To: design team
Subject: kick-off, window cleaning robot

We build appliances for a large household brand, and it wants a window cleaning robot for homes whose panes are high or awkward to reach. It will take 50,000 a year. It reopens the price every year and expects about 3% off, so we aim at 75 euros ex works in the first year, with bought parts that more than one supplier can deliver.

The robot has to hold itself on upright glass, drive over it, wet it ahead of itself in both directions of travel and wipe it.

- Size: within 270 x 270 mm on the glass and 120 mm off it.
- Mass: at most 1.7 kg without water.
- Water: 100 ml on board.
- Speed: at least 60 mm/s on wet glass, also straight up.
- Wiping: to within 5 mm of a window frame, corners included. The wiping surface comes off without tools for washing.
- Frameless panes: it must sense the open edge and stop before it loses its hold.
- Supply: the brand's adapter, 24 V and 3 A (72 W), with a 5.5 x 2.1 mm barrel plug and an M8 x 0.75 locking collar.
- Power cut: it stays where it is for at least 15 minutes. Any lithium cells must ship under UN 38.3.
- Safety rope: the brand's 4 mm rope is tied to the robot. Its anchorage takes 500 N, up to 30 degrees out of line.
- Removal: people will pull it off by hand while it still holds, with up to 85 N.
- Life: 300 hours of cleaning, wet with detergent, with drips from the frame above.

Processes and suppliers are open.

---

**What keeps it on the glass**

Everything starts with the hold. With full tanks I allow 1.6 kg, so 15.7 N pulls down the pane, and a wet wiping pad drags as well. Suction has to press hard enough for something to grip.

Two spinning pads could hold, wipe and walk at once. In 270 mm they can be 135 mm across. With 81 N of suction and a friction of 0.5, each needs 40 N x 0.5 x 45 mm = 0.9 N m. Two rubber tracks beside a fixed pad need about 0.2 N m each, as worked out below, and the grip no longer depends on a dirty cloth. I take the tracks and a square pad.

The pad has a 190 x 108 mm opening. Pressure falls off across the band of cloth round it, so I count the area to the middle of that band: 215 x 135 mm, or 0.029 m². At 2.8 kPa that is 81 N. The pad must float, or it would lift the tracks. Its ABS carrier slides on four posts, 2 mm out and 1 mm in, with a 2.5 N spring at each. A silicone lip skirt seals carrier to chassis and adds about 6 N. The pad thus takes 16 N and four edge probes take 5 N, which leaves 60 N for the tracks.

A 72 mm closed impeller at 18,800 rpm has a tip speed of 71 m/s, and half of 1.2 x 71² is 3.0 kPa without flow. At 5 l/s of leakage I estimate 15.5 mN m, against the motor's rated 18. Brushes would wear at that speed over 300 hours, so this motor is brushless. The impeller is glass-filled nylon with a welded shroud. At 20,000 rpm the rim sees 1,360 x 75² = 7.7 MPa, which is little, but the rotor must be balanced.

The same vacuum pulls the chassis floor toward the glass with 202 x 123 mm, less the round corners, x 2.8 kPa = 69 N. Ribs up to 38 mm off the glass run between the screw towers at the side walls, above and below the fan. I estimate a sag of 1 mm at the inlet, where the carrier lies 4.7 mm below.

**Climbing, and standing still without power**

Climbing takes 15.7 N of weight and 8.5 N of drag, 24 N in all. Over 60 N that asks for a friction of 0.40. Each track pulls 12 N at a pitch radius of 14.3 mm, 0.17 N m, say 0.2 with belt losses.

A spur train would roll back in a power cut unless I add a brake. A single-start worm with a lead angle of 4.8 degrees locks as long as friction stays above about 0.08. It drives a 52-tooth wheel, then 12 teeth drive 36, so the ratio is 156. A brushed 24 V motor gives 4 mN m at 7,000 rpm. With 40% efficiency that becomes 0.25 N m at 45 rpm, or 67 mm/s. Even with a friction of 1 the belt slips at 30 N x 14.3 mm = 0.43 N m, so I size the gears for a peak of 0.6 N m. That peak puts 15 N of thrust on the worm, which a small ball bearing at the shaft's far end takes in both directions.

The worm is brass, its wheel acetal and the last gear nylon, all greased in a closed chamber of the PC-ABS case. The drive shaft is stainless and runs in two sintered bushes. The belt is 16 mm wide, EPDM over aramid cord, with 5 mm pitch teeth. A 16 N spring tensions it. When the pull goes round the idler, 2 x 12 = 24 N beats that spring, so the idler's pin yields 0.5 mm and then stands against the end of its slot. The hood is 1 mm off the belt, less than the 1.2 mm teeth, so the belt can't climb out of the sprocket.

The price decides the layout here. Both track units are the same, one turned half a turn, so one set of moulds makes both. Each wheel is two like halves. The track motors are brushed catalogue types.

For the power cut I compare two batteries. An hour of full cleaning needs about 60 Wh, some 540 g of cells, and takes the robot to 1.95 kg. Standing still at 2.2 kPa needs an estimated 26 W. A bought 14.8 V, 650 mAh pack of 85 g holds 9.6 Wh, which would be 22 minutes; I count on 21 before its voltage is too low for the fan. I take the small pack.

**Edges, frames and the rope**

The tracks run from side to side, and the robot turns by skidding before it climbs. The pad sits round the tracks, and 35 to 55 mm of cloth behind each one wipes off its print. Acetal rollers at the corners reach 122.5 mm from the centre and meet the frame 2.5 mm before the pad does.

Inside each roller a sprung probe drops 3 mm at an open edge and clears a light barrier at half that. The glass edge is then about 110 mm from the centre and the pad's opening begins at 95 mm. That leaves 0.2 s at full speed. A pressure sensor watches for leaks too.

The rope ties to a 6 mm stainless bar across a niche in the top wall, with more than 5 mm behind the bar for the 4 mm rope. Chassis and cover each hold an end. If the seats bear only at their middles, 30 mm apart, 500 N gives 500 x 30 / 4 / 21 mm³ = 180 MPa. Soft stainless yields at about 190 MPa, and fully yielded the bar carries 190 x 6³ / 6 = 6.8 N m against 3.75.

The handle stands on a round stem. A pull of 85 N at its middle pries at the stem's four screws, and the worst one sees about 85 N over 4.4 mm of full thread in ABS.

**Water beside electronics**

A pump would need hoses and valves to feed both sides. I put a tank on each side instead, with a piezo mesh disc at its low end and a felt wick to feed it. The disc aims 15 degrees toward the glass. The tank shells are smoky clear copolyester, so that the level shows, and are welded to their floors. The nozzles are screwed on, so a clogged disc can be replaced.

Damp exhaust leaves through a closed duct to slots in the left wall. The belts run under hoods, and the housing, duct and niche have drains.

At 50,000 a year the plastic parts are injection moulded, mostly with walls of about 2 mm and with draft on ribs and bosses. Belt, skirt and filler plugs are moulded in rubber. Pad, wick and gaskets are die-cut, the worm and shaft are turned.

**Building it and opening it**

Track units, fan, tanks and handle are built as groups. Rollers, their sleeves and the probes go into the chassis from behind; fan, tracks, battery and main board from the front. The board lies beside the fan motor, and fourteen keyed plugs on it take the leads. Those that stay with the cover have loops that let it stand 75 mm off while they are plugged in. Eight screws from behind close the cover, and skirt, carrier and pad go on last. For service the pad peels off its hooks and the screws are reached through holes in the carrier.

**Against the memo**

- Size: met, 245 x 245 x 105 mm, or 108 with the probes out.
- Mass: met by estimate, 1.5 kg.
- Water: 50 ml a tank by estimate, with nothing over the 100, so to be measured and the tanks deepened if short; about 2 ml of each stays behind.
- Wetting ahead both ways: met when it drives sideways, with a sprayer on each side. When it climbs, the wick must lift the water up to 20 mm to the leading disc, which is to be tested.
- Speed: 67 mm/s at rated torque. Climbing is to be tested, since a friction of 0.40 on soapy glass is the thinnest margin here.
- Wiping: met along the frame at 2.5 mm, missed in the corners, where the rollers leave a square of about 22 mm. The rollers must move up above the carrier, so that the pad's corners can run on beneath them to 120 mm, round the probes. That takes room from the chassis, and a very shallow frame would then pass under the rollers.
- Washing: met, hook and loop.
- Open edge: to be tested for stopping distance, and for probes that still drop freely once wet cloth surrounds them.
- Supply: met by estimate when wiping, about 61 W of 72: fan 38, tracks 12, sprayers 3, charger and electronics 8. With both tracks at their 0.6 A limit it is 78 W, so the controller must cap them at 23 W together. The socket suits the plug and its M8 x 0.75 collar.
- Power cut: about 21 minutes by calculation, if friction reaches 0.37 at 2.2 kPa; aged cells to be tested, and the greased worm under the fan's vibration, which needs a brake if it creeps. UN 38.3 rests on the pack maker's report.
- Rope: the bar holds; its plastic seats are to be tested at both angles.
- Removal: to be tested at 85 N, also at the grip's free end, where the worst screw sees up to 190 N.
- Life: to be tested; the brushed track motors are the doubt, and must become brushless if they fail.
- Drips: to be tested. When the robot climbs, a side wall faces up, with a spray mouth in it and, on the left, the exhaust slots too. Water that fell through a cooling hole there would land among the electronics, so the small cooling hole is in the bottom wall, which only ever faces down or sideways; the fan motor's cooling is to be tested with it there, and so is whether the hole sucks in water that runs down that wall during a climb. With the left wall up, the duct's drain lies above the fan, so the robot must climb with its right wall up.
- Price: not costed; parts, moulds and labour must be added up against 75 euros and the 3% a year. The like track units, like wheel halves, brushed motors and standard bought parts serve it, but the pressure sensor needs a second maker.

The model that follows doesn't yet show the new corners. They hold up its release, because you asked for them to be wiped and they alter the chassis mould.

design.py (build123d, millimetres) builds the pieces and their assembly, and ends with product, the parts list, where each made piece names the folder of its shop programs. Its other words: bodies: what moves as one, the first standing still; joins: how the copies of a body hold; joints: a tree, each at 0 in the pose drawn; stops: copies that meet at the end of a range; couples: gears, screws, belts and cables; followers: pushed along until they touch; rolls: how it runs on the floor; springs: their two ends; cables: drawn only; order: each copy with the way it comes from, and how far; show: about six seconds of the product at work; stands: false if it is held, hung or bolted down; along: threaded on before the wire is fixed; bends: pressed aside as the other moves; yearly: how many are made in a year; spec: the ratings, loads, sizes and flows of such a product; drives: what moves each axis; tools: tool points with their payload. Part 1 of 3:

FILE: design.py
"""Square window cleaning robot with two tracks, a suction fan and two spray tanks.

The robot's own frame: x from tank to tank, y up along the handle, z out of the pane, whose face is z = 0.
A track unit's frame: x along the belt, y off the pane, z inboard from the frame's plate.
"""
import math
from functools import cache

from build123d import *


# ---- Moulding and screws
DRAFT, LEAST_DRAFT = 1, 0.6
WALL, RIB, LEAD_IN, BORE_LAND = 2.2, 1.2, 1.1, 7.4
BOSS_D, PILOT_D, CLEAR_D, PILOT_DEPTH = 6.2, 2.3, 3.2, 8.6  # for 2.9 thread-forming screws
SMALL_BOSS_D, SMALL_PILOT_D, SMALL_CLEAR_D = 4.8, 1.75, 2.5  # for 2.2 thread-forming screws
SMALL_PILOT_DEPTH, ACCESS_D = 5.8, 6
RING_GROOVE, RING_D, RING_T, RING_PLAY = 3.2, 7, 0.6, 0.05  # E-clip DIN 6799 for a 4 shaft
SIGNS = [(1, 1), (-1, 1), (-1, -1), (1, -1)]

# ---- Shell
OVERALL = 245
SEAM_HALF, SEAM_R, SEAM_Z, REVEAL = 120.7, 9.5, 22.5, 0.3
SIDE_DRAFT, SHOULDER_Z, BEVEL_W, BEVEL_H = 1.2, 57, 1.5, 2
CROWN_R, CROWN_Z = 75, 70.7
LIP_IN, LIP_H, LIP_PLAY = 1.3, 2, 0.2
BEZEL_OUT, BEZEL_IN, BEZEL_Z = 75.4, 71.4, 70.6
LEDGE_R, LEDGE_Z, LEDGE_T, RIM_SEAT_Z = 60, 63, 1.8, 68.4
DISH_Z = 65.6
DISH_T, WEBS, WEB_T, WEB_Z, WEB_RING_R, WEB_GRID = 2.8, 24, 1.7, 59.6, 50, 5.1  # its wall and the ribs under it
DISH_SCREWS = [(64 * math.cos(math.radians(a)), 64 * math.sin(math.radians(a))) for a in range(0, 360, 60)]
TOWER_FAR, TOWER_NEAR, TOWER_Z, TOWER_D, TOWER_BORE = 112.9, 58, 45, 9.3, 6.2
TOWERS = [(sx * a, sy * b) for sx, sy in SIGNS for a, b in ((TOWER_FAR, TOWER_NEAR), (TOWER_NEAR, TOWER_FAR))]
MOUTH_Y, MOUTH_Z, MOUTH_W, MOUTH_H = -31, 32.9, 16, 19
EYE_X, EYE_Z, EYE_D = 0, 51, 4.6  # small hole in the bottom wall, which never faces up; it lets cooling air in
JACK_AT, JACK_SEAT_Z, JACK_PAD_T, JACK_THREAD, NUT_AF, NUT_T = (98.5, -80.3), 59.4, 2, 8, 11, 2  # panel socket with an M8 x 0.75 thread
JACK_TAIL, JACK_TAG_Y = 11, 3.8
VENTS, VENT_PITCH, VENT_W, VENT_H, VENT_Y, VENT_Z = 10, 4.6, 2.8, 11, 25.6, 31.3  # exhaust in the left wall
NICHE_X, NICHE_Y, NICHE_HALF, NICHE_R, NICHE_WALL = 85, 96.3, 18.6, 12, 1.5  # V-shaped niche for the safety rope in the top wall
ROPE_AT, ROPE_BAR, ROPE_BOSS_D = (79.5, 114.5), (6, 40), 9.2  # the bar across its mouth stands off centre, to let a snap hook in
LEAD_FORKS, LEAD_FORK_R, LEAD_FORK_Z = (-35, 215), 70, 53  # bearings of the forks that hold the cover's leads

# ---- Handle
GRIP_R, GRIP_TOP_Y, GRIP_END_Y = 23.7, 21, -77.7
GRIP_UNDER_Z, GRIP_ROUND, GRIP_SEAM_Z = 91, 6, 99.3
GRIP_WALL, GRIP_CAP_T, STEM_FLOOR_Z = 2.4, 2, 62.2
GRIP_EDGE_Z, GRIP_FACE_R, GRIP_FACE_Z, GRIP_CROWN_Z = 101.3, 21.2, 103.4, 104.8
STEM_Y, STEM_Z, STEM_R, STEM_DRAFT = 9, 65, 20, 4.4
STEM_SCREWS = [(13, STEM_Y), (0, STEM_Y + 13), (-13, STEM_Y), (0, STEM_Y - 13)]
STEM_WAY, STEM_WAY_SLOT = (-9.3, STEM_Y + 9.3), (12.5, 7)  # passes the button lead's JST PHR-4 plug, 9.8 x 4.5
GRIP_SCREWS, GRIP_SEAT_Z, GRIP_BOSS_Z = [(0, 37), (0, -30), (0, -80)], 95.4, 97
GRIP_RIB_X, GRIP_RIB_Y, GRIP_RIB_Z, GRIP_RIB_T = (5.5, 12.5), (-45, -65), 101, 1.5
BUTTON_D, BUTTON_Z, BUTTON_SEAT_Z, BUTTON_TRAVEL, BUTTON_CHAMFER = 17.5, GRIP_CROWN_Z - 0.1, 101.9, 0.9, 1
KEY_BOARD, KEY_BOARD_Y, KEY_BOARD_Z, KEY_BOARD_T = (35, 27), -4, 94, 1.2  # about the button's axis
KEY_SCREWS, KEY_PLUG = [(-13.5, -4), (13.5, -4)], (-3, -13)
TACT_W, TACT_BODY_H, TACT_H, TACT_KNOB, TACT_TRAVEL, TACT_FORCE = 6, 3.5, 5, 3.5, 1.3, 3.5  # a 6 x 6 tactile switch with a soft actuator

# ---- Tanks and sprayers
TANK_X, TANK_HALF, TANK_R, TANK_Z, TANK_PLAY = 81.3, 46.7, 8, 43.7, 0.15
GATE_ROOM = 0.25  # the bay is this much deeper than the tank, for the vestige of the shell's gate
TANK_WALL, TANK_FLOOR_T, SHELF_T = 1.8, 1.5, 1.8  # with its sump, each tank takes 50 ml before the filler runs over
WELD_SKIRT, WELD_PLAY, WELD_RIDGE = 0.9, 0.08, 0.3  # step joint between shell and floor, and its energy director
BREATHER_AT, BREATHER_HOLE, BREATHER_D, BREATHER_T = (89, 38), 2, 7, 0.3  # lets air in as the tank empties
TANK_SCREWS = [(100, -3), (100, 36)]
PLUG_X, PLUG_Z, PLUG_SLOPE, PLUG_W, PLUG_L, PLUG_T = 100.9, 62.4, 17.5, 14.2, 27.6, 2.2
PLUG_Y, RECESS_L, RECESS_Y = 17.1, 33.5, 19.8
FILLER_Y, FILLER_D, TETHER_Y, TETHER_D, STOPPER_Z = 23, 9, 8, 2.6, 54.5
NECK_DEPTH, STOPPER_SQUEEZE, NAIL_L, NAIL_H = 4.6, 0.4, 2.5, 1
SPRAY_X, SPRAY_Z, SPRAY_TILT = 103.5, 33, 15  # the sprayer's seat
SUMP_X, SUMP_HALF, SUMP_Z, SUMP_WALL, OUTLET_D, SEAT_DEPTH = 83.5, 11.6, 16, 1.4, 8, 0.6
SUMP_WING, WICK_T, WICK_W = (97.5, -11.2), 5, 6  # the outer corner of the sump's wing, and the felt that feeds the disc
DISC_D, DISC_T, WASHER_BORE, WASHER_T, WASHER_FITTED = 16, 0.7, 9, 1.5, 1.25
NOZZLE_D, NOZZLE_WALL, NOZZLE_END_X, THROAT_D = 19.6, 1.3, 117.8, 7
NOZZLE_SCREWS, NOZZLE_EAR_D, NOZZLE_EAR_T, NOZZLE_EAR_LIFT, NOZZLE_LUG_L = [(0, 12.1), (0, -12.1)], 4.4, 1.8, 0.8, 7

# ---- Chassis
FLOOR_Z, FLOOR_TOP, RIB_TOP = 12.5, 14.5, 20
BEAM_T, BEAM_Z, LOW_BEAM_Z, CROSS_BEAM_X = 1.4, 38, 30.6, (-54, 56.5)  # deep ribs that carry the vacuum's load to the walls
DRAINS, DRAIN_D = [(-90, -115.8), (0, -115.8), (90, -115.8), (-114.5, 6), (NICHE_X, 103.5)], 3  # for housing, duct and niche
RECEIVER_AT, RECEIVER = (67, -30), (12, 16, 2.4)
SKIRT_HALF, SKIRT_R, BEAD_W, CHANNEL_Z = (101, 61.5), 18, 2.6, 10.5
BEAD_SQUEEZE, SKIRT_LIP, SKIRT_PRELOAD = 0.6, 8, 0.4
GUIDES = [(sx * 83, sy * 85) for sx, sy in SIGNS]
GUIDE_D, GUIDE_END_Z, GUIDE_STOP_Z, GUIDE_ROOF_Z, GUIDE_ROOM = 5.9, 12, 17, 28, 14.2
NIPPLE_AT, NIPPLE_D, NIPPLE_Z, TUBE, TUBE_Z = (-62, -20), 3.2, 21, (2.5, 4.5), (15.5, 31.5)
SPEAKER_AT, SPEAKER_D, SPEAKER_Z = (-105, 82), 20, 15.5
BATTERY_AT, BATTERY, BATTERY_Z, STRAP_SPAN = (83.5, 20), (52, 57, 14.6), 16.5, 66
STRAP_X, STRAP_Z, STRAP_T = 75, BATTERY_Z + BATTERY[2], 2
STRAP_SCREWS = [(STRAP_X, BATTERY_AT[1] + s * STRAP_SPAN / 2) for s in (-1, 1)]
GASKET_T, CUSHION_T = 1.5, 3  # foam, squeezed by a third
CLIP_X, CLIP_GAP, CLIP_Z = (-90, 66), 3.6, 30.5  # posts that hold the leads against the long beams

# ---- Pad and carrier
PAD_HALF, PAD_NOTCH, PAD_R, PAD_T, TAPE_T = 120, 100, 4, 5, 1
PAD_OPENING, PAD_OPENING_R, BACKING_T = (190, 108), 14, 1
CARRIER_Z, CARRIER_TOP, CARRIER_RIM_Z = PAD_T + TAPE_T, 7.8, 9.2
CUP_D, CUP_BORE, CUP_ROOF_Z, CUP_TOP = 13.2, 10.2, 14, 16
INTAKE_HOLE, INTAKE_PITCH, INTAKE_RINGS = 3, 5, 5
FLOAT_OUT, FLOAT_IN = CUP_ROOF_Z - GUIDE_END_Z, GUIDE_STOP_Z - CUP_TOP
PAD_SPRING = dict(wire=0.7, outer=10.4, active_coils=5, free_length=17.5, fitted_length=GUIDE_ROOF_Z - CUP_TOP)  # 2.5 N each

# ---- Corner units
CORNER, ROLLER_Z, ROLLER_H = 112, 4, 8.2
ROLLER_D = OVERALL - 2 * CORNER
JOURNAL_D, SPIGOT_D, SLEEVE_Z, JOURNAL_Z, SOCKET_TOP, SLEEVE_TOP = 9, 7.5, 4.9, 6.1, 20, 22
PROBE_D, FOOT_D, FOOT_H, RING_Z, FLAG_D, FLAG_Z = 4, 8.8, 3.9, 25, 3, 39.5
CAP_STEP_Z, CAP_Z, CAP_T, CAP_REACH, LUG_T = 27.2, 34.2, 1.6, 13, 2
PROBE_OUT, PROBE_IN = RING_Z - SLEEVE_TOP, round(SLEEVE_Z - FOOT_H, 1)
PROBE_SPRING = dict(wire=0.4, outer=5.4, active_coils=7, free_length=13.2, fitted_length=CAP_Z - RING_Z - RING_T)
CORNERS = [(sx * CORNER, sy * CORNER) for sx, sy in SIGNS]
CAP_SCREWS = [(sx * (CORNER - CAP_REACH / math.sqrt(2)), sy * (CORNER - CAP_REACH / math.sqrt(2))) for sx, sy in SIGNS]

# ---- Fan
IMPELLER_D, BLADES, BLADE_T, BLADE_Z, DISC_Z, PLATE_T = 72, 9, 1.2, 19.3, 24.3, 1.4
BACK_VANE_R, BACK_VANE_H, BALANCE_W, BALANCE_H, BLADE_RIDGE = (17.5, 27), 1.6, 1.4, 1.6, 0.2
INLET_D, INLET_TOP, FAN_SHAFT_D, FAN_FLAT = 26, 17.5, 4, 1.5
HUB_Z = BLADE_Z - 0.4
VOLUTE_R, VOLUTE_STEP, VOLUTE_WALL = 38.8, 3, 1.8
DUCT_THROAT, DUCT_END, DUCT_RAMP, DUCT_Z = (-44, 34), (-117.9, 2), (-81, -104), 37.1
FLANGE_Z, FLANGE_W, ROOF_Z, ROOF_T, MOTOR_SEAT_Z, FAN_BOSS_Z = 15.5, 5, 28.3, 2, 31, 22
FAN_SCREWS = [(-36, -36), (38, -38), (40, 40), (-46, 17), (-100, -1)]
LOCATING_PLAY, FREE_PLAY, FAN_CLEAR_D = 0.3, 0.8, 3.7  # of the housing's sockets on the chassis's bosses, and its screw holes
FAN_MOTOR_D, FAN_MOTOR_L, FAN_PILOT_D, FAN_PCD = 36, 25, 13, 25
FAN_BOLTS = [(FAN_PCD / 2 * math.cos(math.radians(a)), FAN_PCD / 2 * math.sin(math.radians(a))) for a in (60, 180, 300)]
FAN_VENTS, FAN_VENT_D = [(-x, -y) for x, y in FAN_BOLTS], 4.5

# ---- Track unit
TRACK_Y, AXLE_X, AXLE_H = 83, 45, 16
BELT_PITCH, WHEEL_TEETH, BELT_W, BELT_MID, BELT_LAND_R, BELT_TOOTH_H = 5, 18, 16, -12, 14, 1.2  # T5 tooth form
CORD_W, CORD_T = 12, 0.6
WHEEL_R, WHEEL_W, WHEEL_GAP, HUB_W, FLANGE_R, FLANGE_T = BELT_LAND_R, 16.4, 2.4, 13.4, 15.2, 1
SLIDE_T, SLIDE_W, SLIDE_L, SLIDE_EYE_R, SLIDE_TONGUE, TENSION_TRAVEL = 1.5, 7.2, 17, 4.8, (9, 4.6), 0.5
TENSION_SPRING = dict(wire=0.8, outer=6.8, active_coils=7, free_length=21, fitted_length=14)  # 16 N
TENSION_SEAT_X = SLIDE_L + TENSION_SPRING["fitted_length"] - AXLE_X
FRAME_T, HOOD_Z, HOOD_R, HOOD_WALL, SIDE_H, SPLIT_Z = 2, -22, 17, 1.8, 3.6, 9.2
SHAFT_D, SHAFT_MID_D, SHAFT_MID_FLAT, SHAFT_END_FLAT, SHAFT_Z = 4, 6, 2.1, 1.2, (-22.6, -18.8, -5.2, 0.4, 6.6)
KNURL_D, KNURL_PRESS, SLIP = 3.6, 0.1, 0.1  # the blank; the knurl's crests rise to 3.85 and pass the bush's bore of 4
BUSH_D, BUSH_L, BUSH_Z, PRESS, RUN = 8, 4, (-5, -23), 0.04, 0.04
SPUR_M, PINION_TEETH, GEAR_TEETH, SPUR_SHIFT, GEAR_Z, GEAR_W = 0.6, 12, 36, 0.3, 0.4, 6.2
WORM_M, WORM_WHEEL_TEETH, WORM_PITCH_D, WORM_L, WORM_WHEEL_W = 0.5, 52, 6, 10, 4
WORM_LEAD, WORM_D, WORM_ROOT_D, WORM_GROOVE = math.pi * WORM_M, WORM_PITCH_D + 2 * WORM_M, 4.75, 0.35
CLUSTER_H = AXLE_H + SPUR_M * (PINION_TEETH + GEAR_TEETH) / 2
WORM_H = CLUSTER_H + (WORM_M * WORM_WHEEL_TEETH + WORM_PITCH_D) / 2
CLUSTER_PIN, IDLER_PIN, PIN_PRESS, GEAR_ROOM_Z, CASE_WALL = (3, 20), (4, 20), 0.02, 13.2, 1.6
CLUSTER_TOP, CLUSTER_PIN_Z = GEAR_ROOM_Z - 0.2, -1.7
MOTOR_X, MOTOR_D, MOTOR_FLATS, MOTOR_L, MOTOR_BOSS, MOTOR_SHAFT = 29, 24.2, 18.3, 38, 8, (2.5, 29)
WORM_BORE, WORM_NECK_L, WORM_HUB_L, WORM_CHAMFER, SHAFT_CHAMFER = MOTOR_SHAFT[0] + 0.02, 2.5, 4, 0.8, 0.3
SET_SCREW, SET_SCREW_Z, MOTOR_FLAT = (2, 2.5), -WORM_L / 2 - WORM_NECK_L - WORM_HUB_L / 2, 1
TAIL_BEARING, TAIL_INNER_D, TAIL_X = (MOTOR_SHAFT[0], 6, 2.6), 3.7, 54.5  # ball bearing 682X; it takes the worm's thrust both ways
LID_SCREWS = [(62, 22.5), (28, 22.5), (AXLE_X, 55.5), (-14.2, WORM_H + 11.2), (-14.2, WORM_H - 11.2)]
PLATE_SCREWS, SKID_HALF = [(-26, 24), (16, 19)], 27
EAR_X, EAR_H, EAR_T, EAR_Z = 68.4, 22, 2.4, (-6, -18)
TRACK_SCREWS = [(sx * EAR_X, sy * (TRACK_Y - z)) for sx, sy in SIGNS for z in EAR_Z]

# ---- Main board
BOARD_X, BOARD_HALF, BOARD_NOTCH_R, BOARD_Z, BOARD_T = -78, 54, 22.5, 35.3, 1.6
BOARD_POSTS, BOARD_FAN_POSTS, BOARD_RESTS = [(-73, -49)], [(-73, 47.4), (-6, 30), (-6, -30)], [(-73, 0), (CROSS_BEAM_X[0], -49)]
PLUGS = {  # JST series, pins, place and turn of each connector
    "supply": ("XH", 2, (-7, -40), 0), "battery": ("XH", 3, (-8, 39), 0), "fan": ("XH", 3, (-29, 0), 90),
    "upper track": ("PH", 6, (-26, 49.5), 0), "lower track": ("PH", 6, (-38, -49), 0),
    "corner 1": ("PH", 3, (-9, 49.5), 0), "corner 2": ("PH", 3, (-62, 49.5), 0), "corner 3": ("PH", 3, (-62, -49), 0), "corner 4": ("PH", 3, (-22, -49), 0),
    "right sprayer": ("PH", 2, (-37, -40), 0), "left sprayer": ("PH", 2, (-73, -34), 90),
    "speaker": ("PH", 2, (-73, 36), 90), "receiver": ("PH", 3, (-9, -49), 0), "button": ("PH", 4, (-43, 49.5), 0),
}
JST = {"PH": (2, 1.95, -2.8, 1.7, 6, 8), "XH": (2.5, 2.45, -3.4, 2.35, 7, 9.8)}  # pitch, end wall, sides, socket height, mated height


# ================================================================ Features that many pieces share
def slope(degrees):
    return math.tan(math.radians(degrees))


def polar(radius, degrees):
    return radius * math.cos(math.radians(degrees)), radius * math.sin(math.radians(degrees))


def oblong(x0, x1, y0, y1, radius=0):
    with BuildSketch() as sketch:
        with Locations(((x0 + x1) / 2, (y0 + y1) / 2)):
            RectangleRounded(x1 - x0, y1 - y0, radius) if radius else Rectangle(x1 - x0, y1 - y0)
    return sketch.sketch


def polygon(*points, plane=Plane.XY):
    with BuildSketch(plane) as sketch:
        with BuildLine():
            Polyline(*points, close=True)
        make_face()
    return sketch.sketch


def drafted(sketch, start, end, draft=DRAFT, mode=Mode.ADD):
    """Extrudes the sketch, or each of a list, from z = start to z = end; it narrows on the way, or widens if the draft is negative."""
    way = Vector(0, 0, 1 if end > start else -1)
    prisms = [Solid.extrude(Pos(0, 0, start) * face, way * abs(end - start)) for one in (sketch if isinstance(sketch, list) else [sketch]) for face in one.faces()]
    if draft:
        prisms = [p.draft([f for f in p.faces() if abs(f.normal_at().Z) < 0.5], Plane((0, 0, start), z_dir=way), draft) for p in prisms]
    add(prisms, mode=mode)


def posts(spots, root, tip, diameter, mode=Mode.ADD, draft=LEAST_DRAFT):
    """Drafted bosses or cored pockets along z, of this diameter at the tip."""
    radii = (diameter / 2 + abs(tip - root) * slope(draft), diameter / 2)
    with Locations(*[(x, y, (root + tip) / 2) for x, y in spots]):
        Cone(*(radii if tip > root else radii[::-1]), abs(tip - root), mode=mode)


def rods(spots, z0, z1, diameter, mode=Mode.ADD):
    with Locations(*[(x, y, (z0 + z1) / 2) for x, y in spots]):
        Cylinder(diameter / 2, abs(z1 - z0), mode=mode)


def holes(spots, z0, z1, diameter):
    rods(spots, z0, z1, diameter, Mode.SUBTRACT)


def lead_ins(spots, mouth, inward, diameter, size=0.4):
    """Chamfers at the mouths of holes that run toward +z (1) or -z (-1)."""
    posts(spots, mouth, mouth + math.copysign(size + 0.2, inward), diameter - 0.4, Mode.SUBTRACT, 45)


def pilots(spots, mouth, floor, diameter):
    """Drafted holes for thread-forming screws, of this diameter at the mouth."""
    posts(spots, mouth, floor, diameter - 2 * abs(floor - mouth) * slope(LEAST_DRAFT), Mode.SUBTRACT)
    lead_ins(spots, mouth, floor - mouth, diameter, 0.3)


def seat(spot, mouth, floor, diameter):
    """A straight seat for a bush or a pin, behind a lead-in."""
    holes([spot], mouth, floor, diameter)
    posts([spot], mouth, mouth + math.copysign(LEAD_IN, floor - mouth), diameter, Mode.SUBTRACT, 10)


def ribs(lines, root, top, thickness=RIB):
    """Drafted ribs between pairs of points, this thick at the top."""
    strips = [Pos(x0, y0) * Rot(0, 0, math.degrees(math.atan2(y1 - y0, x1 - x0))) * oblong(0, math.hypot(x1 - x0, y1 - y0), -thickness / 2, thickness / 2)
              for (x0, y0), (x1, y1) in lines]
    drafted(strips, top, root, -LEAST_DRAFT)


def turned(*profile, mode=Mode.ADD):
    """Revolves a half section of (radius, z) points about z."""
    revolve(polygon(*profile, plane=Plane.XZ), Axis.Z, mode=mode)


def flatted(diameter, flat):
    """A shaft's section with one flat, this far toward +y from the axis."""
    with BuildSketch() as sketch:
        Circle(diameter / 2)
        with Locations((0, flat + diameter / 2)):
            Rectangle(diameter, diameter, mode=Mode.SUBTRACT)
    return sketch.sketch


def hub_bore(section, z0, z1):
    """A straight land in the middle of a long hub; the bore opens toward both ends."""
    low, high = (z0 + z1 - BORE_LAND) / 2, (z0 + z1 + BORE_LAND) / 2
    for start, end, draft in ((low, high, 0), (low, z0, -DRAFT), (high, z1, -DRAFT)):
        drafted(section, start, end, draft, Mode.SUBTRACT)


def slot(spot, length, width, turn=0):
    with BuildSketch() as sketch:
        with Locations(spot):
            SlotOverall(length, width, rotation=turn)
    return sketch.sketch


def round_bore(diameter):
    with BuildSketch() as sketch:
        Circle(diameter / 2)
    return sketch.sketch


def handed(part):
    """The left-hand twin of a right-hand piece."""
    with BuildPart() as twin:
        add(part)
        mirror(about=Plane.YZ, mode=Mode.REPLACE)
    return twin.part


ORIGIN = [(0, 0)]


# ================================================================ Cover, dish and bezel
def shell_outline(inset=0.0, z=SEAM_Z):
    """The rounded square of the cover's side at height z."""
    inset += (z - SEAM_Z) * slope(SIDE_DRAFT)
    half = SEAM_HALF - inset
    return oblong(-half, half, -half, half, SEAM_R - inset)


def dome(inset, z, crown_z):
    """The front's ruled blend from the rounded square at z to the circle of the crown."""
    inset += (z - SEAM_Z) * slope(SIDE_DRAFT)
    half, straight, spread = SEAM_HALF - inset, SEAM_HALF - SEAM_R, 43
    square, circle = [], []
    for turn in (0, 90, 180, 270):
        square += [Edge.make_line((half, -straight, z), (half, straight, z)).rotate(Axis.Z, turn),
                   Edge.make_circle(half - straight, Plane((straight, straight, z)), 0, 90).rotate(Axis.Z, turn)]
        circle += [Edge.make_circle(CROWN_R, Plane.XY.offset(crown_z), a, b).rotate(Axis.Z, turn) for a, b in ((-spread, spread), (spread, 90 - spread))]
    return Solid.make_loft([Wire(square), Wire(circle)], ruled=True)


@cache
def skin():
    """The outer body that cover and tanks are cut from."""
    with BuildPart() as body:
        drafted(shell_outline(z=SEAM_Z + REVEAL), SEAM_Z + REVEAL, SHOULDER_Z - BEVEL_H, SIDE_DRAFT)
        drafted(shell_outline(z=SHOULDER_Z - BEVEL_H), SHOULDER_Z - BEVEL_H, SHOULDER_Z, math.degrees(math.atan(BEVEL_W / BEVEL_H)))
        add(dome(BEVEL_W - BEVEL_H * slope(SIDE_DRAFT), SHOULDER_Z, CROWN_Z))
    return body.part


@cache
def room(wall):
    """The space inside a wall of this thickness under the skin."""
    with BuildPart() as body:
        drafted(shell_outline(wall, SEAM_Z - 1), SEAM_Z - 1, SHOULDER_Z - 0.9 * wall, SIDE_DRAFT)
        add(dome(wall, SHOULDER_Z - 0.9 * wall, CROWN_Z - 1.05 * wall))
    return body.part


def tank_outline(grow=0.0, side=1):
    x0, x1 = sorted((side * (TANK_X - grow), side * (SEAM_HALF + 20)))
    return oblong(x0, x1, -TANK_HALF - grow, TANK_HALF + grow, TANK_R + grow)


def sump_way(side):
    """The opening in the tank's shelf that sump and nozzle pass."""
    with BuildSketch() as opening:
        add(tank_outline(-0.7, side))
        add(oblong(-SEAM_HALF - 2, SEAM_HALF + 2, -TANK_HALF, SUMP_WING[1] + 0.6), mode=Mode.INTERSECT)
    return opening.sketch


def side_openings(side):
    """What a side core forms in the right (1) or left (-1) wall."""
    wall = Plane.YZ.offset(side * (SEAM_HALF - WALL - 1.2))
    with BuildPart() as cores:
        with BuildSketch(wall):
            with Locations((MOUTH_Y, MOUTH_Z)):
                Ellipse(MOUTH_W / 2, MOUTH_H / 2)
            if side < 0:
                with Locations((VENT_Y, VENT_Z)), GridLocations(VENT_PITCH, 1, VENTS, 1):
                    SlotOverall(VENT_H, VENT_W, rotation=90)
        extrude(amount=side * 8)
    return cores.part


def niche_outline(grow, mouth):
    """A V with a round bottom: a rope that is pushed in on one side of the bar comes out on the other."""
    half, tip = NICHE_HALF + grow, NICHE_Y - grow * math.sqrt(2)
    with BuildSketch() as outline:
        add(polygon((NICHE_X, tip), (NICHE_X + half, tip + half), (NICHE_X + half, mouth), (NICHE_X - half, mouth), (NICHE_X - half, tip + half)))
        fillet(outline.vertices().sort_by(Axis.Y)[0], NICHE_R + grow)
    return outline.sketch


def niche_wall(mouth):
    return niche_outline(NICHE_WALL, mouth).cut(niche_outline(0, mouth + 1))


def niche_mouth():
    """The notch in the cover's top wall."""
    with BuildPart() as notch:
        drafted(oblong(NICHE_X - NICHE_HALF, NICHE_X + NICHE_HALF, SEAM_HALF - WALL - 1.2, SEAM_HALF + 2), SEAM_Z, TOWER_Z - 0.5)
    return notch.part


def rope_seat(mouth, floor):
    posts([ROPE_AT], mouth, floor, ROPE_BAR[0] + 0.05, Mode.SUBTRACT)
    lead_ins([ROPE_AT], mouth, floor - mouth, ROPE_BAR[0] + 0.3, 0.5)


def in_fork(bearing, radius, across=0.0):
    """A spot at this radius on the line through a fork of the cover."""
    (x, y), (dx, dy) = polar(radius, bearing), polar(across, bearing + 90)
    return x + dx, y + dy


def make_cover():
    with BuildPart() as solid_inside:  # what stays inside the wall: tank bays, the dish's well, bosses
        for side in (1, -1):
            drafted(Pos(-side * GATE_ROOM, 0) * tank_outline(SHELF_T, side), TANK_Z - SHELF_T, CROWN_Z, -LEAST_DRAFT)
            drafted(sump_way(side), TANK_Z - SHELF_T - 1, TANK_Z + 1, 0, Mode.SUBTRACT)
        posts(ORIGIN, CROWN_Z + 1, LEDGE_Z - LEDGE_T, 2 * (BEZEL_OUT + 2))
        posts([JACK_AT], CROWN_Z, JACK_SEAT_Z - JACK_PAD_T, NUT_AF + 5.5)
        posts(TOWERS, CROWN_Z, TOWER_Z, BOSS_D)
        ribs([((x, y), (x, math.copysign(SEAM_HALF, y)) if abs(y) > abs(x) else (math.copysign(SEAM_HALF, x), y)) for x, y in TOWERS], CROWN_Z, TOWER_Z + 1)
        drafted(niche_wall(SEAM_HALF), TOWER_Z, CROWN_Z, -LEAST_DRAFT)
        posts([ROPE_AT], CROWN_Z, TOWER_Z, ROPE_BOSS_D)
        ribs([[in_fork(a, LEAD_FORK_R, s * (CLIP_GAP / 2 + step)) for step in (0, 3)] for a in LEAD_FORKS for s in (1, -1)], LEDGE_Z, LEAD_FORK_Z, 1.4)
    with BuildPart() as cover:
        add(skin())
        add(room(WALL).cut(solid_inside.part), mode=Mode.SUBTRACT)
        drafted(shell_outline(LIP_IN - LIP_PLAY), SEAM_Z, SEAM_Z + LIP_H, DRAFT, Mode.SUBTRACT)  # rebate for the chassis's lip
        for side in (1, -1):
            drafted(Pos(-side * GATE_ROOM, 0) * tank_outline(0, side), TANK_Z, CROWN_Z + 1, -LEAST_DRAFT, Mode.SUBTRACT)
            holes([(side * x, y) for x, y in TANK_SCREWS], TANK_Z - SHELF_T, TANK_Z, CLEAR_D)
            # a blind pocket takes the breather, and leads its air to the gap round the tank
            holes([(side * BREATHER_AT[0], BREATHER_AT[1])], TANK_Z - 2 * BREATHER_T, TANK_Z, BREATHER_D + 1.5)
            drafted(oblong(side * (BREATHER_AT[0] + 2) - 1, side * (BREATHER_AT[0] + 2) + 1, BREATHER_AT[1], TANK_HALF - 0.05), TANK_Z - 2 * BREATHER_T, TANK_Z, 0, Mode.SUBTRACT)
            add(side_openings(side), mode=Mode.SUBTRACT)
        add(niche_mouth(), mode=Mode.SUBTRACT)
        with Locations((EYE_X, -SEAM_HALF, EYE_Z)):  # the bottom wall's own side core forms it
            Cylinder(EYE_D / 2, 8, rotation=(90, 0, 0), mode=Mode.SUBTRACT)
        rope_seat(TOWER_Z, FLOOR_TOP + ROPE_BAR[1] + 0.3)
        posts(ORIGIN, CROWN_Z + 1, LEDGE_Z, 2 * (BEZEL_OUT + REVEAL), Mode.SUBTRACT)
        holes(ORIGIN, LEDGE_Z - LEDGE_T, LEDGE_Z, 2 * LEDGE_R)
        holes(DISH_SCREWS, LEDGE_Z - LEDGE_T, LEDGE_Z, SMALL_CLEAR_D)
        pilots(TOWERS, TOWER_Z, TOWER_Z + 10.2, PILOT_D)
        with BuildSketch(mode=Mode.PRIVATE) as nut_pocket:
            with Locations(JACK_AT):
                RegularPolygon(NUT_AF / 2 + 0.1, 6, major_radius=False)
        drafted(nut_pocket.sketch, JACK_SEAT_Z, CROWN_Z, -DRAFT, Mode.SUBTRACT)
        holes([JACK_AT], JACK_SEAT_Z - JACK_PAD_T, JACK_SEAT_Z, JACK_THREAD + 0.2)
    return cover.part


def make_bezel():
    """Covers the joint between cover and dish; the dish's rim clamps it on the cover's ledge."""
    with BuildPart() as bezel:
        turned((BEZEL_IN - 1.3, LEDGE_Z), (BEZEL_IN + 1, LEDGE_Z), (BEZEL_IN + 1.15, RIM_SEAT_Z + 0.2), (BEZEL_OUT, RIM_SEAT_Z + 0.2), (BEZEL_OUT - 0.05, BEZEL_Z),
               (BEZEL_IN + 0.05, BEZEL_Z), (BEZEL_IN, RIM_SEAT_Z), (BEZEL_IN - 1.45, RIM_SEAT_Z))
    return bezel.part


def make_dish():
    rim = BEZEL_IN - REVEAL
    with BuildPart() as webs:
        ribs([((x, y + STEM_Y), polar(rim - 1.2, a)) for a in range(0, 360, 360 // WEBS) for x, y in [polar(STEM_R + 1, a)]], BEZEL_Z, WEB_Z, WEB_T)
        turned((WEB_RING_R + 1.5, WEB_Z), (rim - 1.2, RIM_SEAT_Z + 0.5), (rim + 1, RIM_SEAT_Z + 0.5), (rim + 1, WEB_Z), mode=Mode.SUBTRACT)  # clears the ledge
        turned((WEB_RING_R - RIB / 2, WEB_Z), (WEB_RING_R + RIB / 2, WEB_Z), (WEB_RING_R + RIB / 2 + 0.12, BEZEL_Z), (WEB_RING_R - RIB / 2 - 0.12, BEZEL_Z))
        posts([(0, STEM_Y)], STEM_Z - 1, WEB_Z, 2 * STEM_R + 4.2)
        posts([(0, STEM_Y)], WEB_Z, STEM_Z - 1, 2 * STEM_R - 0.6, Mode.SUBTRACT)
        ribs([line for g, x0, y1 in ((-WEB_GRID, -STEM_R, WEB_GRID + 0.3), (WEB_GRID, -WEB_GRID - 0.3, STEM_R))  # two stop short of the lead's slot
              for line in (((g, STEM_Y - STEM_R), (g, STEM_Y + y1)), ((x0, STEM_Y + g), (STEM_R, STEM_Y + g)))], STEM_Z - 1, WEB_Z, WEB_T)
        with BuildSketch(Plane.XZ):
            with BuildLine():
                TangentArc((0, DISH_Z - WALL / 2), (rim, BEZEL_Z - WALL / 2), tangent=(1, 0))
                Polyline((rim, BEZEL_Z - WALL / 2), (rim, BEZEL_Z + 1), (0, BEZEL_Z + 1), (0, DISH_Z - WALL / 2))
            make_face()
        revolve(axis=Axis.Z, mode=Mode.SUBTRACT)
    with BuildPart() as dish:
        with BuildSketch(Plane.XZ):
            with BuildLine():
                TangentArc((0, DISH_Z), (rim - 0.05, BEZEL_Z), tangent=(1, 0))
                Polyline((rim - 0.05, BEZEL_Z), (rim, RIM_SEAT_Z), (rim - 1.6, RIM_SEAT_Z), (rim - 1.7, RIM_SEAT_Z - 0.3))
                TangentArc((0, DISH_Z - DISH_T), (rim - 1.7, RIM_SEAT_Z - 0.3), tangent=(1, 0))
                Line((0, DISH_Z - DISH_T), (0, DISH_Z))
            make_face()
        revolve(axis=Axis.Z)
        add(webs.part)
        posts([(0, STEM_Y)], DISH_Z - 0.3, STEM_FLOOR_Z, 2 * STEM_R + 2)
        posts([(0, STEM_Y)], BEZEL_Z, STEM_Z, 2 * STEM_R + 0.2, Mode.SUBTRACT, STEM_DRAFT)  # seat of the stem
        posts(DISH_SCREWS, RIM_SEAT_Z, LEDGE_Z, SMALL_BOSS_D)
        pilots(DISH_SCREWS, LEDGE_Z, RIM_SEAT_Z - 0.1, SMALL_PILOT_D)
        holes(STEM_SCREWS, STEM_FLOOR_Z, STEM_Z, CLEAR_D)
        drafted(slot(STEM_WAY, *STEM_WAY_SLOT, 45), STEM_FLOOR_Z, STEM_Z, 0, Mode.SUBTRACT)
    return dish.part


# ================================================================ Handle and button
def grip_body(inset):
    """Grip and stem below the seam, this far inside their outer face."""
    with BuildPart() as body:
        with BuildSketch(mode=Mode.PRIVATE) as outline:
            with Locations((0, (GRIP_TOP_Y + GRIP_END_Y) / 2)):
                SlotCenterToCenter(GRIP_TOP_Y - GRIP_END_Y, 2 * (GRIP_R - inset), rotation=90)
        drafted(outline.sketch, GRIP_SEAM_Z, GRIP_UNDER_Z + inset)
        fillet(body.edges().group_by(Axis.Z)[0], GRIP_ROUND - inset)
        posts([(0, STEM_Y)], GRIP_UNDER_Z + GRIP_ROUND, STEM_Z + inset, 2 * (STEM_R - inset), draft=STEM_DRAFT)
    return body.part


def make_handle_shell():
    beams = [((s * x, GRIP_RIB_Y[-1]), (s * x, STEM_Y - 7)) for x in GRIP_RIB_X for s in (1, -1)]
    with BuildPart() as webs:
        ribs([((-GRIP_R, y), (GRIP_R, y)) for y in GRIP_RIB_Y], GRIP_UNDER_Z, GRIP_BOSS_Z)
        ribs(beams, STEM_Z, GRIP_RIB_Z, GRIP_RIB_T)
    with BuildPart() as shell:
        add(grip_body(0))
        add(grip_body(GRIP_WALL).cut(webs.part), mode=Mode.SUBTRACT)
        ribs(beams, GRIP_SEAM_Z, GRIP_RIB_Z, GRIP_RIB_T)
        posts(STEM_SCREWS, STEM_Z + 1, STEM_Z + PILOT_DEPTH, BOSS_D)
        pilots(STEM_SCREWS, STEM_Z, STEM_Z + PILOT_DEPTH, PILOT_D)
        drafted(slot(STEM_WAY, *STEM_WAY_SLOT, 45), STEM_Z, STEM_Z + GRIP_WALL, 0, Mode.SUBTRACT)
        posts(GRIP_SCREWS, GRIP_UNDER_Z + 1.5, GRIP_BOSS_Z, SMALL_BOSS_D + 2.8)
        posts(GRIP_SCREWS, GRIP_UNDER_Z - 0.5, GRIP_SEAT_Z, SMALL_BOSS_D, Mode.SUBTRACT)
        holes(GRIP_SCREWS, GRIP_SEAT_Z, GRIP_BOSS_Z, SMALL_CLEAR_D)
    return shell.part


def make_handle_cap():
    tongue, inner = GRIP_R - GRIP_WALL - 0.15, GRIP_R - GRIP_WALL - 1.3
    with BuildSketch(Plane.XZ) as half:
        with BuildLine():
            TangentArc((0, GRIP_CROWN_Z), (GRIP_FACE_R, GRIP_FACE_Z), tangent=(1, 0))
            Polyline((GRIP_FACE_R, GRIP_FACE_Z), (GRIP_R - 0.05, GRIP_EDGE_Z), (GRIP_R, GRIP_SEAM_Z), (tongue, GRIP_SEAM_Z), (tongue - 0.05, GRIP_SEAM_Z - 1.5),
                     (inner + 0.05, GRIP_SEAM_Z - 1.5), (inner, GRIP_FACE_Z - 1.9))
            TangentArc((0, GRIP_CROWN_Z - GRIP_CAP_T), (inner, GRIP_FACE_Z - 1.9), tangent=(1, 0))
            Line((0, GRIP_CROWN_Z - GRIP_CAP_T), (0, GRIP_CROWN_Z))
        make_face()
    button, key_screws = [(0, GRIP_TOP_Y)], [(x, GRIP_TOP_Y + y) for x, y in KEY_SCREWS]
    with BuildPart() as cap:
        for y, turn, way in ((GRIP_TOP_Y, 0, -1), (GRIP_END_Y, 180, 1)):
            section = Pos(0, y) * Rot(0, 0, turn) * half.sketch
            revolve(section, Axis((0, y, 0), (0, 0, 1)), 180)
            extrude(section, GRIP_TOP_Y - GRIP_END_Y, dir=(0, way, 0))
        posts(button, GRIP_FACE_Z, BUTTON_SEAT_Z, BUTTON_D + 4)
        holes(button, BUTTON_SEAT_Z - 1, GRIP_CROWN_Z + 1, BUTTON_D + 0.5)
        lead_ins(button, GRIP_CROWN_Z + 0.1, -1, BUTTON_D + 0.5, BUTTON_CHAMFER + 0.1)
        posts(GRIP_SCREWS, GRIP_FACE_Z - 0.2, GRIP_BOSS_Z, SMALL_BOSS_D)
        posts(key_screws, GRIP_FACE_Z - 0.2, KEY_BOARD_Z + KEY_BOARD_T, SMALL_BOSS_D)
        pilots(GRIP_SCREWS, GRIP_BOSS_Z, GRIP_FACE_Z - 0.5, SMALL_PILOT_D)
        pilots(key_screws, KEY_BOARD_Z + KEY_BOARD_T, GRIP_EDGE_Z, SMALL_PILOT_D)
    return cap.part


def make_button():
    """The switch clicks at 0.5; at 0.9 the skirt lands on the board and takes the finger's force."""
    r, board = BUTTON_D / 2, KEY_BOARD_Z + KEY_BOARD_T
    with BuildPart() as button:
        with BuildSketch(Plane.XZ):
            with BuildLine():
                TangentArc((0, BUTTON_Z), (r - 0.3, BUTTON_Z - 0.4), tangent=(1, 0))
                Polyline((r - 0.3, BUTTON_Z - 0.4), (r - 0.04, BUTTON_Z - 0.7), (r, BUTTON_SEAT_Z), (r + 1.45, BUTTON_SEAT_Z), (r + 1.5, BUTTON_SEAT_Z - 1.2),
                         (r, BUTTON_SEAT_Z - 1.2), (r - 0.1, board + BUTTON_TRAVEL), (r - 1.3, board + BUTTON_TRAVEL), (r - 1.45, BUTTON_Z - 1.9),
                         (1.6, BUTTON_Z - 1.9), (1.5, board + TACT_H), (0, board + TACT_H), (0, BUTTON_Z))
            make_face()
        revolve(axis=Axis.Z)
    return button.part


def make_button_board():
    w, h = KEY_BOARD
    with BuildPart() as board:
        extrude(oblong(-w / 2, w / 2, KEY_BOARD_Y - h / 2, KEY_BOARD_Y + h / 2, 2), KEY_BOARD_T)
        holes(KEY_SCREWS, 0, KEY_BOARD_T, SMALL_CLEAR_D)
    return board.part


# ================================================================ Tanks and sprayers
PLUG_FACE = Plane((PLUG_X, 0, PLUG_Z), x_dir=(1, 0, -slope(PLUG_SLOPE)), z_dir=(slope(PLUG_SLOPE), 0, 1))
SPRAY_SEAT = Plane((SPRAY_X, MOUTH_Y, SPRAY_Z), x_dir=(slope(SPRAY_TILT), 0, 1), z_dir=(1, 0, -slope(SPRAY_TILT)))
SPRAYER_H = 2 * WASHER_FITTED + DISC_T
EAR_SEAT = Rot(0, SPRAY_TILT, 0) * Pos(0, 0, NOZZLE_EAR_LIFT)  # in the sprayer's frame; the nozzle's screws lie along x, as the mould's slide draws


def plug_block(width, length, y, top, bottom, draft):
    """An upright block between two planes that lie this far under the plug's sloping face."""
    with BuildPart() as block:
        drafted(oblong(PLUG_X - width / 2, PLUG_X + width / 2, y - length / 2, y + length / 2, width / 2 - 4.8), STOPPER_Z - 2, CROWN_Z, -draft)
        split(bisect_by=PLUG_FACE.offset(-top), keep=Keep.BOTTOM)
        split(bisect_by=PLUG_FACE.offset(-bottom), keep=Keep.TOP)
    return block.part


def tank_plan(inset):
    """The tank's outline at its foot, this far inside its outer face."""
    with BuildSketch() as plan:
        add(tank_outline(-TANK_PLAY - inset))
        add(shell_outline(inset, TANK_Z), mode=Mode.INTERSECT)
    return plan.sketch


@cache
def make_tank_shell_right():
    filler, tether = [(PLUG_X, FILLER_Y)], [(PLUG_X, TETHER_Y)]
    with BuildPart() as neck:  # cut on the slope, so that the air leaves by its high side until the water reaches its low lip
        posts(filler, PLUG_Z, STOPPER_Z, FILLER_D + 3)
        split(bisect_by=PLUG_FACE.offset(-NECK_DEPTH))
    with BuildPart() as water:
        drafted(tank_outline(-TANK_PLAY - TANK_WALL), TANK_Z, CROWN_Z, LEAST_DRAFT)
        add(room(TANK_WALL), mode=Mode.INTERSECT)
        add(plug_block(PLUG_W + 3.4, RECESS_L + 3.2, RECESS_Y, -3, PLUG_T + 1.7, LEAST_DRAFT), mode=Mode.SUBTRACT)
        add(neck.part, mode=Mode.SUBTRACT)
    with BuildPart() as shell:
        drafted(tank_outline(-TANK_PLAY), TANK_Z + WELD_RIDGE, CROWN_Z + 1, LEAST_DRAFT)
        add(skin(), mode=Mode.INTERSECT)
        add(water.part, mode=Mode.SUBTRACT)
        drafted(tank_plan(WELD_SKIRT), TANK_Z, TANK_Z + TANK_FLOOR_T + WELD_RIDGE, DRAFT, Mode.SUBTRACT)  # rebate for the floor
        add(plug_block(PLUG_W + 0.2, RECESS_L, RECESS_Y, -3, PLUG_T, LEAST_DRAFT), mode=Mode.SUBTRACT)
        posts(filler, PLUG_Z, STOPPER_Z, FILLER_D, Mode.SUBTRACT)
        holes(tether, STOPPER_Z, PLUG_Z, TETHER_D)
    return shell.part


def make_tank_shell_left():
    return handed(make_tank_shell_right())


def sump_plan(inset):
    """A well behind the sprayer, with a wing toward the tank's middle."""
    with BuildSketch() as plan:
        low = MOUTH_Y - SUMP_HALF + inset
        add(oblong(SUMP_X + inset, SEAM_HALF, low, MOUTH_Y + SUMP_HALF - inset, 4.5 - inset))
        add(oblong(SUMP_X + inset, SUMP_WING[0] - inset, low, SUMP_WING[1] - inset, 4.5 - inset))
    return plan.sketch


@cache
def make_tank_floor_right():
    top = TANK_Z + TANK_FLOOR_T
    face, half = SPRAY_X + NOZZLE_EAR_LIFT, NOZZLE_EAR_D / 2
    with BuildPart() as sump:
        drafted(sump_plan(0), TANK_Z, SUMP_Z)
        split(bisect_by=SPRAY_SEAT.offset(SEAT_DEPTH), keep=Keep.BOTTOM)
        lugs = [oblong(face - NOZZLE_LUG_L, face, MOUTH_Y + y - half, MOUTH_Y + y + half) for _, y in NOZZLE_SCREWS]  # the sprayer's screws stay outside the water
        drafted(lugs, SPRAY_Z - half - 0.2, TANK_Z, -LEAST_DRAFT)
    with BuildPart() as water:
        drafted(sump_plan(SUMP_WALL), top, SUMP_Z + SUMP_WALL)
        split(bisect_by=SPRAY_SEAT.offset(-SUMP_WALL), keep=Keep.BOTTOM)
    with BuildPart() as floor:
        drafted(tank_plan(WELD_SKIRT + WELD_PLAY), TANK_Z, top)
        add([sump.part, weld_ridge()])
        add(water.part, mode=Mode.SUBTRACT)
        drafted([slot((face - NOZZLE_LUG_L / 2, MOUTH_Y + y), NOZZLE_LUG_L - 2.6, 1.9) for _, y in NOZZLE_SCREWS], top, SPRAY_Z + half, LEAST_DRAFT, Mode.SUBTRACT)  # cores the lugs
        add(sprayer_seat(), mode=Mode.SUBTRACT)
        posts(TANK_SCREWS, top, TANK_Z + PILOT_DEPTH + 1.2, BOSS_D)
        pilots(TANK_SCREWS, TANK_Z, TANK_Z + PILOT_DEPTH - 0.3, PILOT_D)
        holes([BREATHER_AT], TANK_Z, top, BREATHER_HOLE)
    return floor.part


def sprayer_seat():
    """What a side core forms: the shallow cone that centres the nozzle, the seats of its ears, the pilots and the outlet."""
    with BuildPart() as cone:
        posts(ORIGIN, SEAT_DEPTH + 0.5, 0, NOZZLE_D + 0.1, draft=20)
    with BuildPart() as core:
        add(EAR_SEAT.inverse() * cone.part)
        drafted(nozzle_ears(0.3), 0, 2, -DRAFT)
        posts(ORIGIN, 1, -NOZZLE_EAR_LIFT - SUMP_WALL - 2, OUTLET_D)
        posts(NOZZLE_SCREWS, 0, -SMALL_PILOT_DEPTH, SMALL_PILOT_D - 2 * SMALL_PILOT_DEPTH * slope(LEAST_DRAFT))
        posts(NOZZLE_SCREWS, 0, -0.5, SMALL_PILOT_D - 0.4, draft=45)
    return SPRAY_SEAT.location * EAR_SEAT * core.part


def weld_ridge():
    """The energy director on the floor's rim, which melts flat against the shell's ledge."""
    middle, top = (WELD_SKIRT + WELD_PLAY + TANK_WALL) / 2, TANK_Z + TANK_FLOOR_T
    with BuildPart() as ridge:
        drafted(tank_plan(middle - WELD_RIDGE), top, top + WELD_RIDGE, 40)
        drafted(tank_plan(middle + WELD_RIDGE), top, top + WELD_RIDGE, -40, Mode.SUBTRACT)
    return ridge.part


def make_wick():
    """Its foot stands on the sump's low wall, its back on the rear wall, and its tongue presses on the disc through the outlet."""
    fall = (TANK_Z + TANK_FLOOR_T - SPRAY_Z) * slope(DRAFT)
    back, foot, tip = SUMP_X + SUMP_WALL + fall - SPRAY_X, SUMP_WALL + fall - SUMP_HALF, WASHER_FITTED / math.cos(math.radians(SPRAY_TILT))
    with BuildPart() as wick:
        with BuildSketch():
            add(oblong(back, tip, -WICK_W / 2, WICK_W / 2, 1))
            add(oblong(back + WICK_W, back + 2 * WICK_W, foot, 0, 1))
        extrude(amount=WICK_T)
    return wick.part


def make_tank_floor_left():
    return handed(make_tank_floor_right())


def nail_gap():
    """The room under the flap's free end, by which a fingernail peels it up."""
    with BuildPart() as gap:
        with BuildSketch(PLUG_FACE.offset(-PLUG_T)):
            with Locations((0, PLUG_Y + PLUG_L / 2)):
                Rectangle(PLUG_W + 4, 2 * NAIL_L)
        extrude(amount=NAIL_H)
    return gap.part


@cache
def make_filler_plug_right():
    filler, tether = [(PLUG_X, FILLER_Y)], [(PLUG_X, TETHER_Y)]
    barb_z = PLUG_Z - (PLUG_T + 1.7) / math.cos(math.radians(PLUG_SLOPE)) - 0.7
    with BuildPart() as plug:
        add(plug_block(PLUG_W, PLUG_L, PLUG_Y, 0, PLUG_T, 0))
        add(nail_gap(), mode=Mode.SUBTRACT)
        rods(filler, STOPPER_Z + 0.6, PLUG_Z - 2, FILLER_D + 0.1 + STOPPER_SQUEEZE)  # the stopper, squeezed in the neck
        posts(filler, STOPPER_Z + 0.6, STOPPER_Z - 0.2, FILLER_D - 1, draft=41)
        posts(filler, STOPPER_Z - 0.2, PLUG_Z - 3.6, FILLER_D - 3, Mode.SUBTRACT)
        rods(tether, barb_z, PLUG_Z - 2, TETHER_D + 0.5)  # seals its own hole
        posts(tether, barb_z, barb_z - 2, TETHER_D - 1, draft=32)
    return plug.part


def make_filler_plug_left():
    return handed(make_filler_plug_right())


def funnel(wall):
    """From the throat in front of the disc to the oval mouth behind the cover, in the nozzle's frame."""
    mouth = SPRAY_SEAT.location.inverse() * Plane.YZ.offset(NOZZLE_END_X).location * Pos(MOUTH_Y, MOUTH_Z - 0.2)
    with BuildPart() as body:
        with BuildSketch(Plane.XY.offset(SPRAYER_H + NOZZLE_WALL)):
            Circle(THROAT_D / 2 + 1.4 * wall)
        with BuildSketch(Plane(mouth)):
            Ellipse(MOUTH_H / 2 - 0.2 + wall, MOUTH_W / 2 - 0.1 + wall, rotation=90)
        loft(ruled=True)
    return body.part


def nozzle_pocket():
    """The room for the disc and its washers, with a notch for the leads on the dry side, and the holes in the ears."""
    with BuildPart() as pocket:
        posts(ORIGIN, 0, SPRAYER_H, DISC_D + 0.6)
        drafted(oblong(-NOZZLE_D / 2 - 1, -DISC_D / 2, -1.3, 1.3), 0, SPRAYER_H - 0.2)
        rods(ORIGIN, SPRAYER_H, SPRAYER_H + NOZZLE_WALL, THROAT_D)
        middle = (EAR_SEAT * Pos(0, 0, NOZZLE_EAR_T / 2)).position.X
        drafted([slot((middle, y), SMALL_CLEAR_D + 0.5, SMALL_CLEAR_D) for _, y in NOZZLE_SCREWS], 0, SPRAYER_H + 0.2, 0)
    return pocket.part


def nozzle_ears(play=0.0):
    return slot((0, 0), 2 * NOZZLE_SCREWS[0][1] + NOZZLE_EAR_D + 0.6 + 2 * play, NOZZLE_EAR_D + 1.6 + 2 * play, 90)

def make_nozzle():
    """About the sprayer's axis, with x away from the pane. Two screws hold it, so that the disc goes in after the tank is welded and can be renewed."""
    with BuildPart() as nozzle:
        turned((0, 0), (NOZZLE_D / 2, 0), (NOZZLE_D / 2, SPRAYER_H + NOZZLE_WALL - 0.2), (THROAT_D / 2 + 1.4 * (NOZZLE_WALL + 0.1), SPRAYER_H + NOZZLE_WALL), (0, SPRAYER_H + NOZZLE_WALL))
        add(funnel(NOZZLE_WALL + 0.1))
        extrude(EAR_SEAT * nozzle_ears(), NOZZLE_EAR_T)
        add([funnel(0), nozzle_pocket()], mode=Mode.SUBTRACT)
    return nozzle.part


def make_sprayer_washer():
    with BuildPart() as washer:
        rods(ORIGIN, 0, WASHER_T, DISC_D)
        holes(ORIGIN, 0, WASHER_T, WASHER_BORE)
    return washer.part


# ================================================================ Chassis
def skirt_outline(grow):
    x, y = SKIRT_HALF
    return oblong(-x - grow, x + grow, -y - grow, y + grow, SKIRT_R + grow)


def track_windows(grow):
    """Where both track units reach through toward the pane."""
    length, gear_r = AXLE_X + HOOD_R + HOOD_WALL + grow, 13.6 + grow
    with BuildSketch() as windows:
        for turn in (0, 180):
            add(oblong(-length, length, TRACK_Y - grow, TRACK_Y - HOOD_Z + WALL + grow), rotation=turn)
            add(oblong(AXLE_X - gear_r, AXLE_X + gear_r, TRACK_Y - SPLIT_Z - CASE_WALL - grow, TRACK_Y), rotation=turn)
        fillet(windows.vertices(), grow)
    return windows.sketch


def tall_bosses(spots, top, pilot=PILOT_D, depth=PILOT_DEPTH):
    """Screw bosses on the chassis's floor, cored from both ends."""
    posts(spots, FLOOR_TOP, top, BOSS_D)
    pilots(spots, top, top - depth, pilot)
    posts(spots, FLOOR_Z, top - depth - 1.5, 3.2, Mode.SUBTRACT)
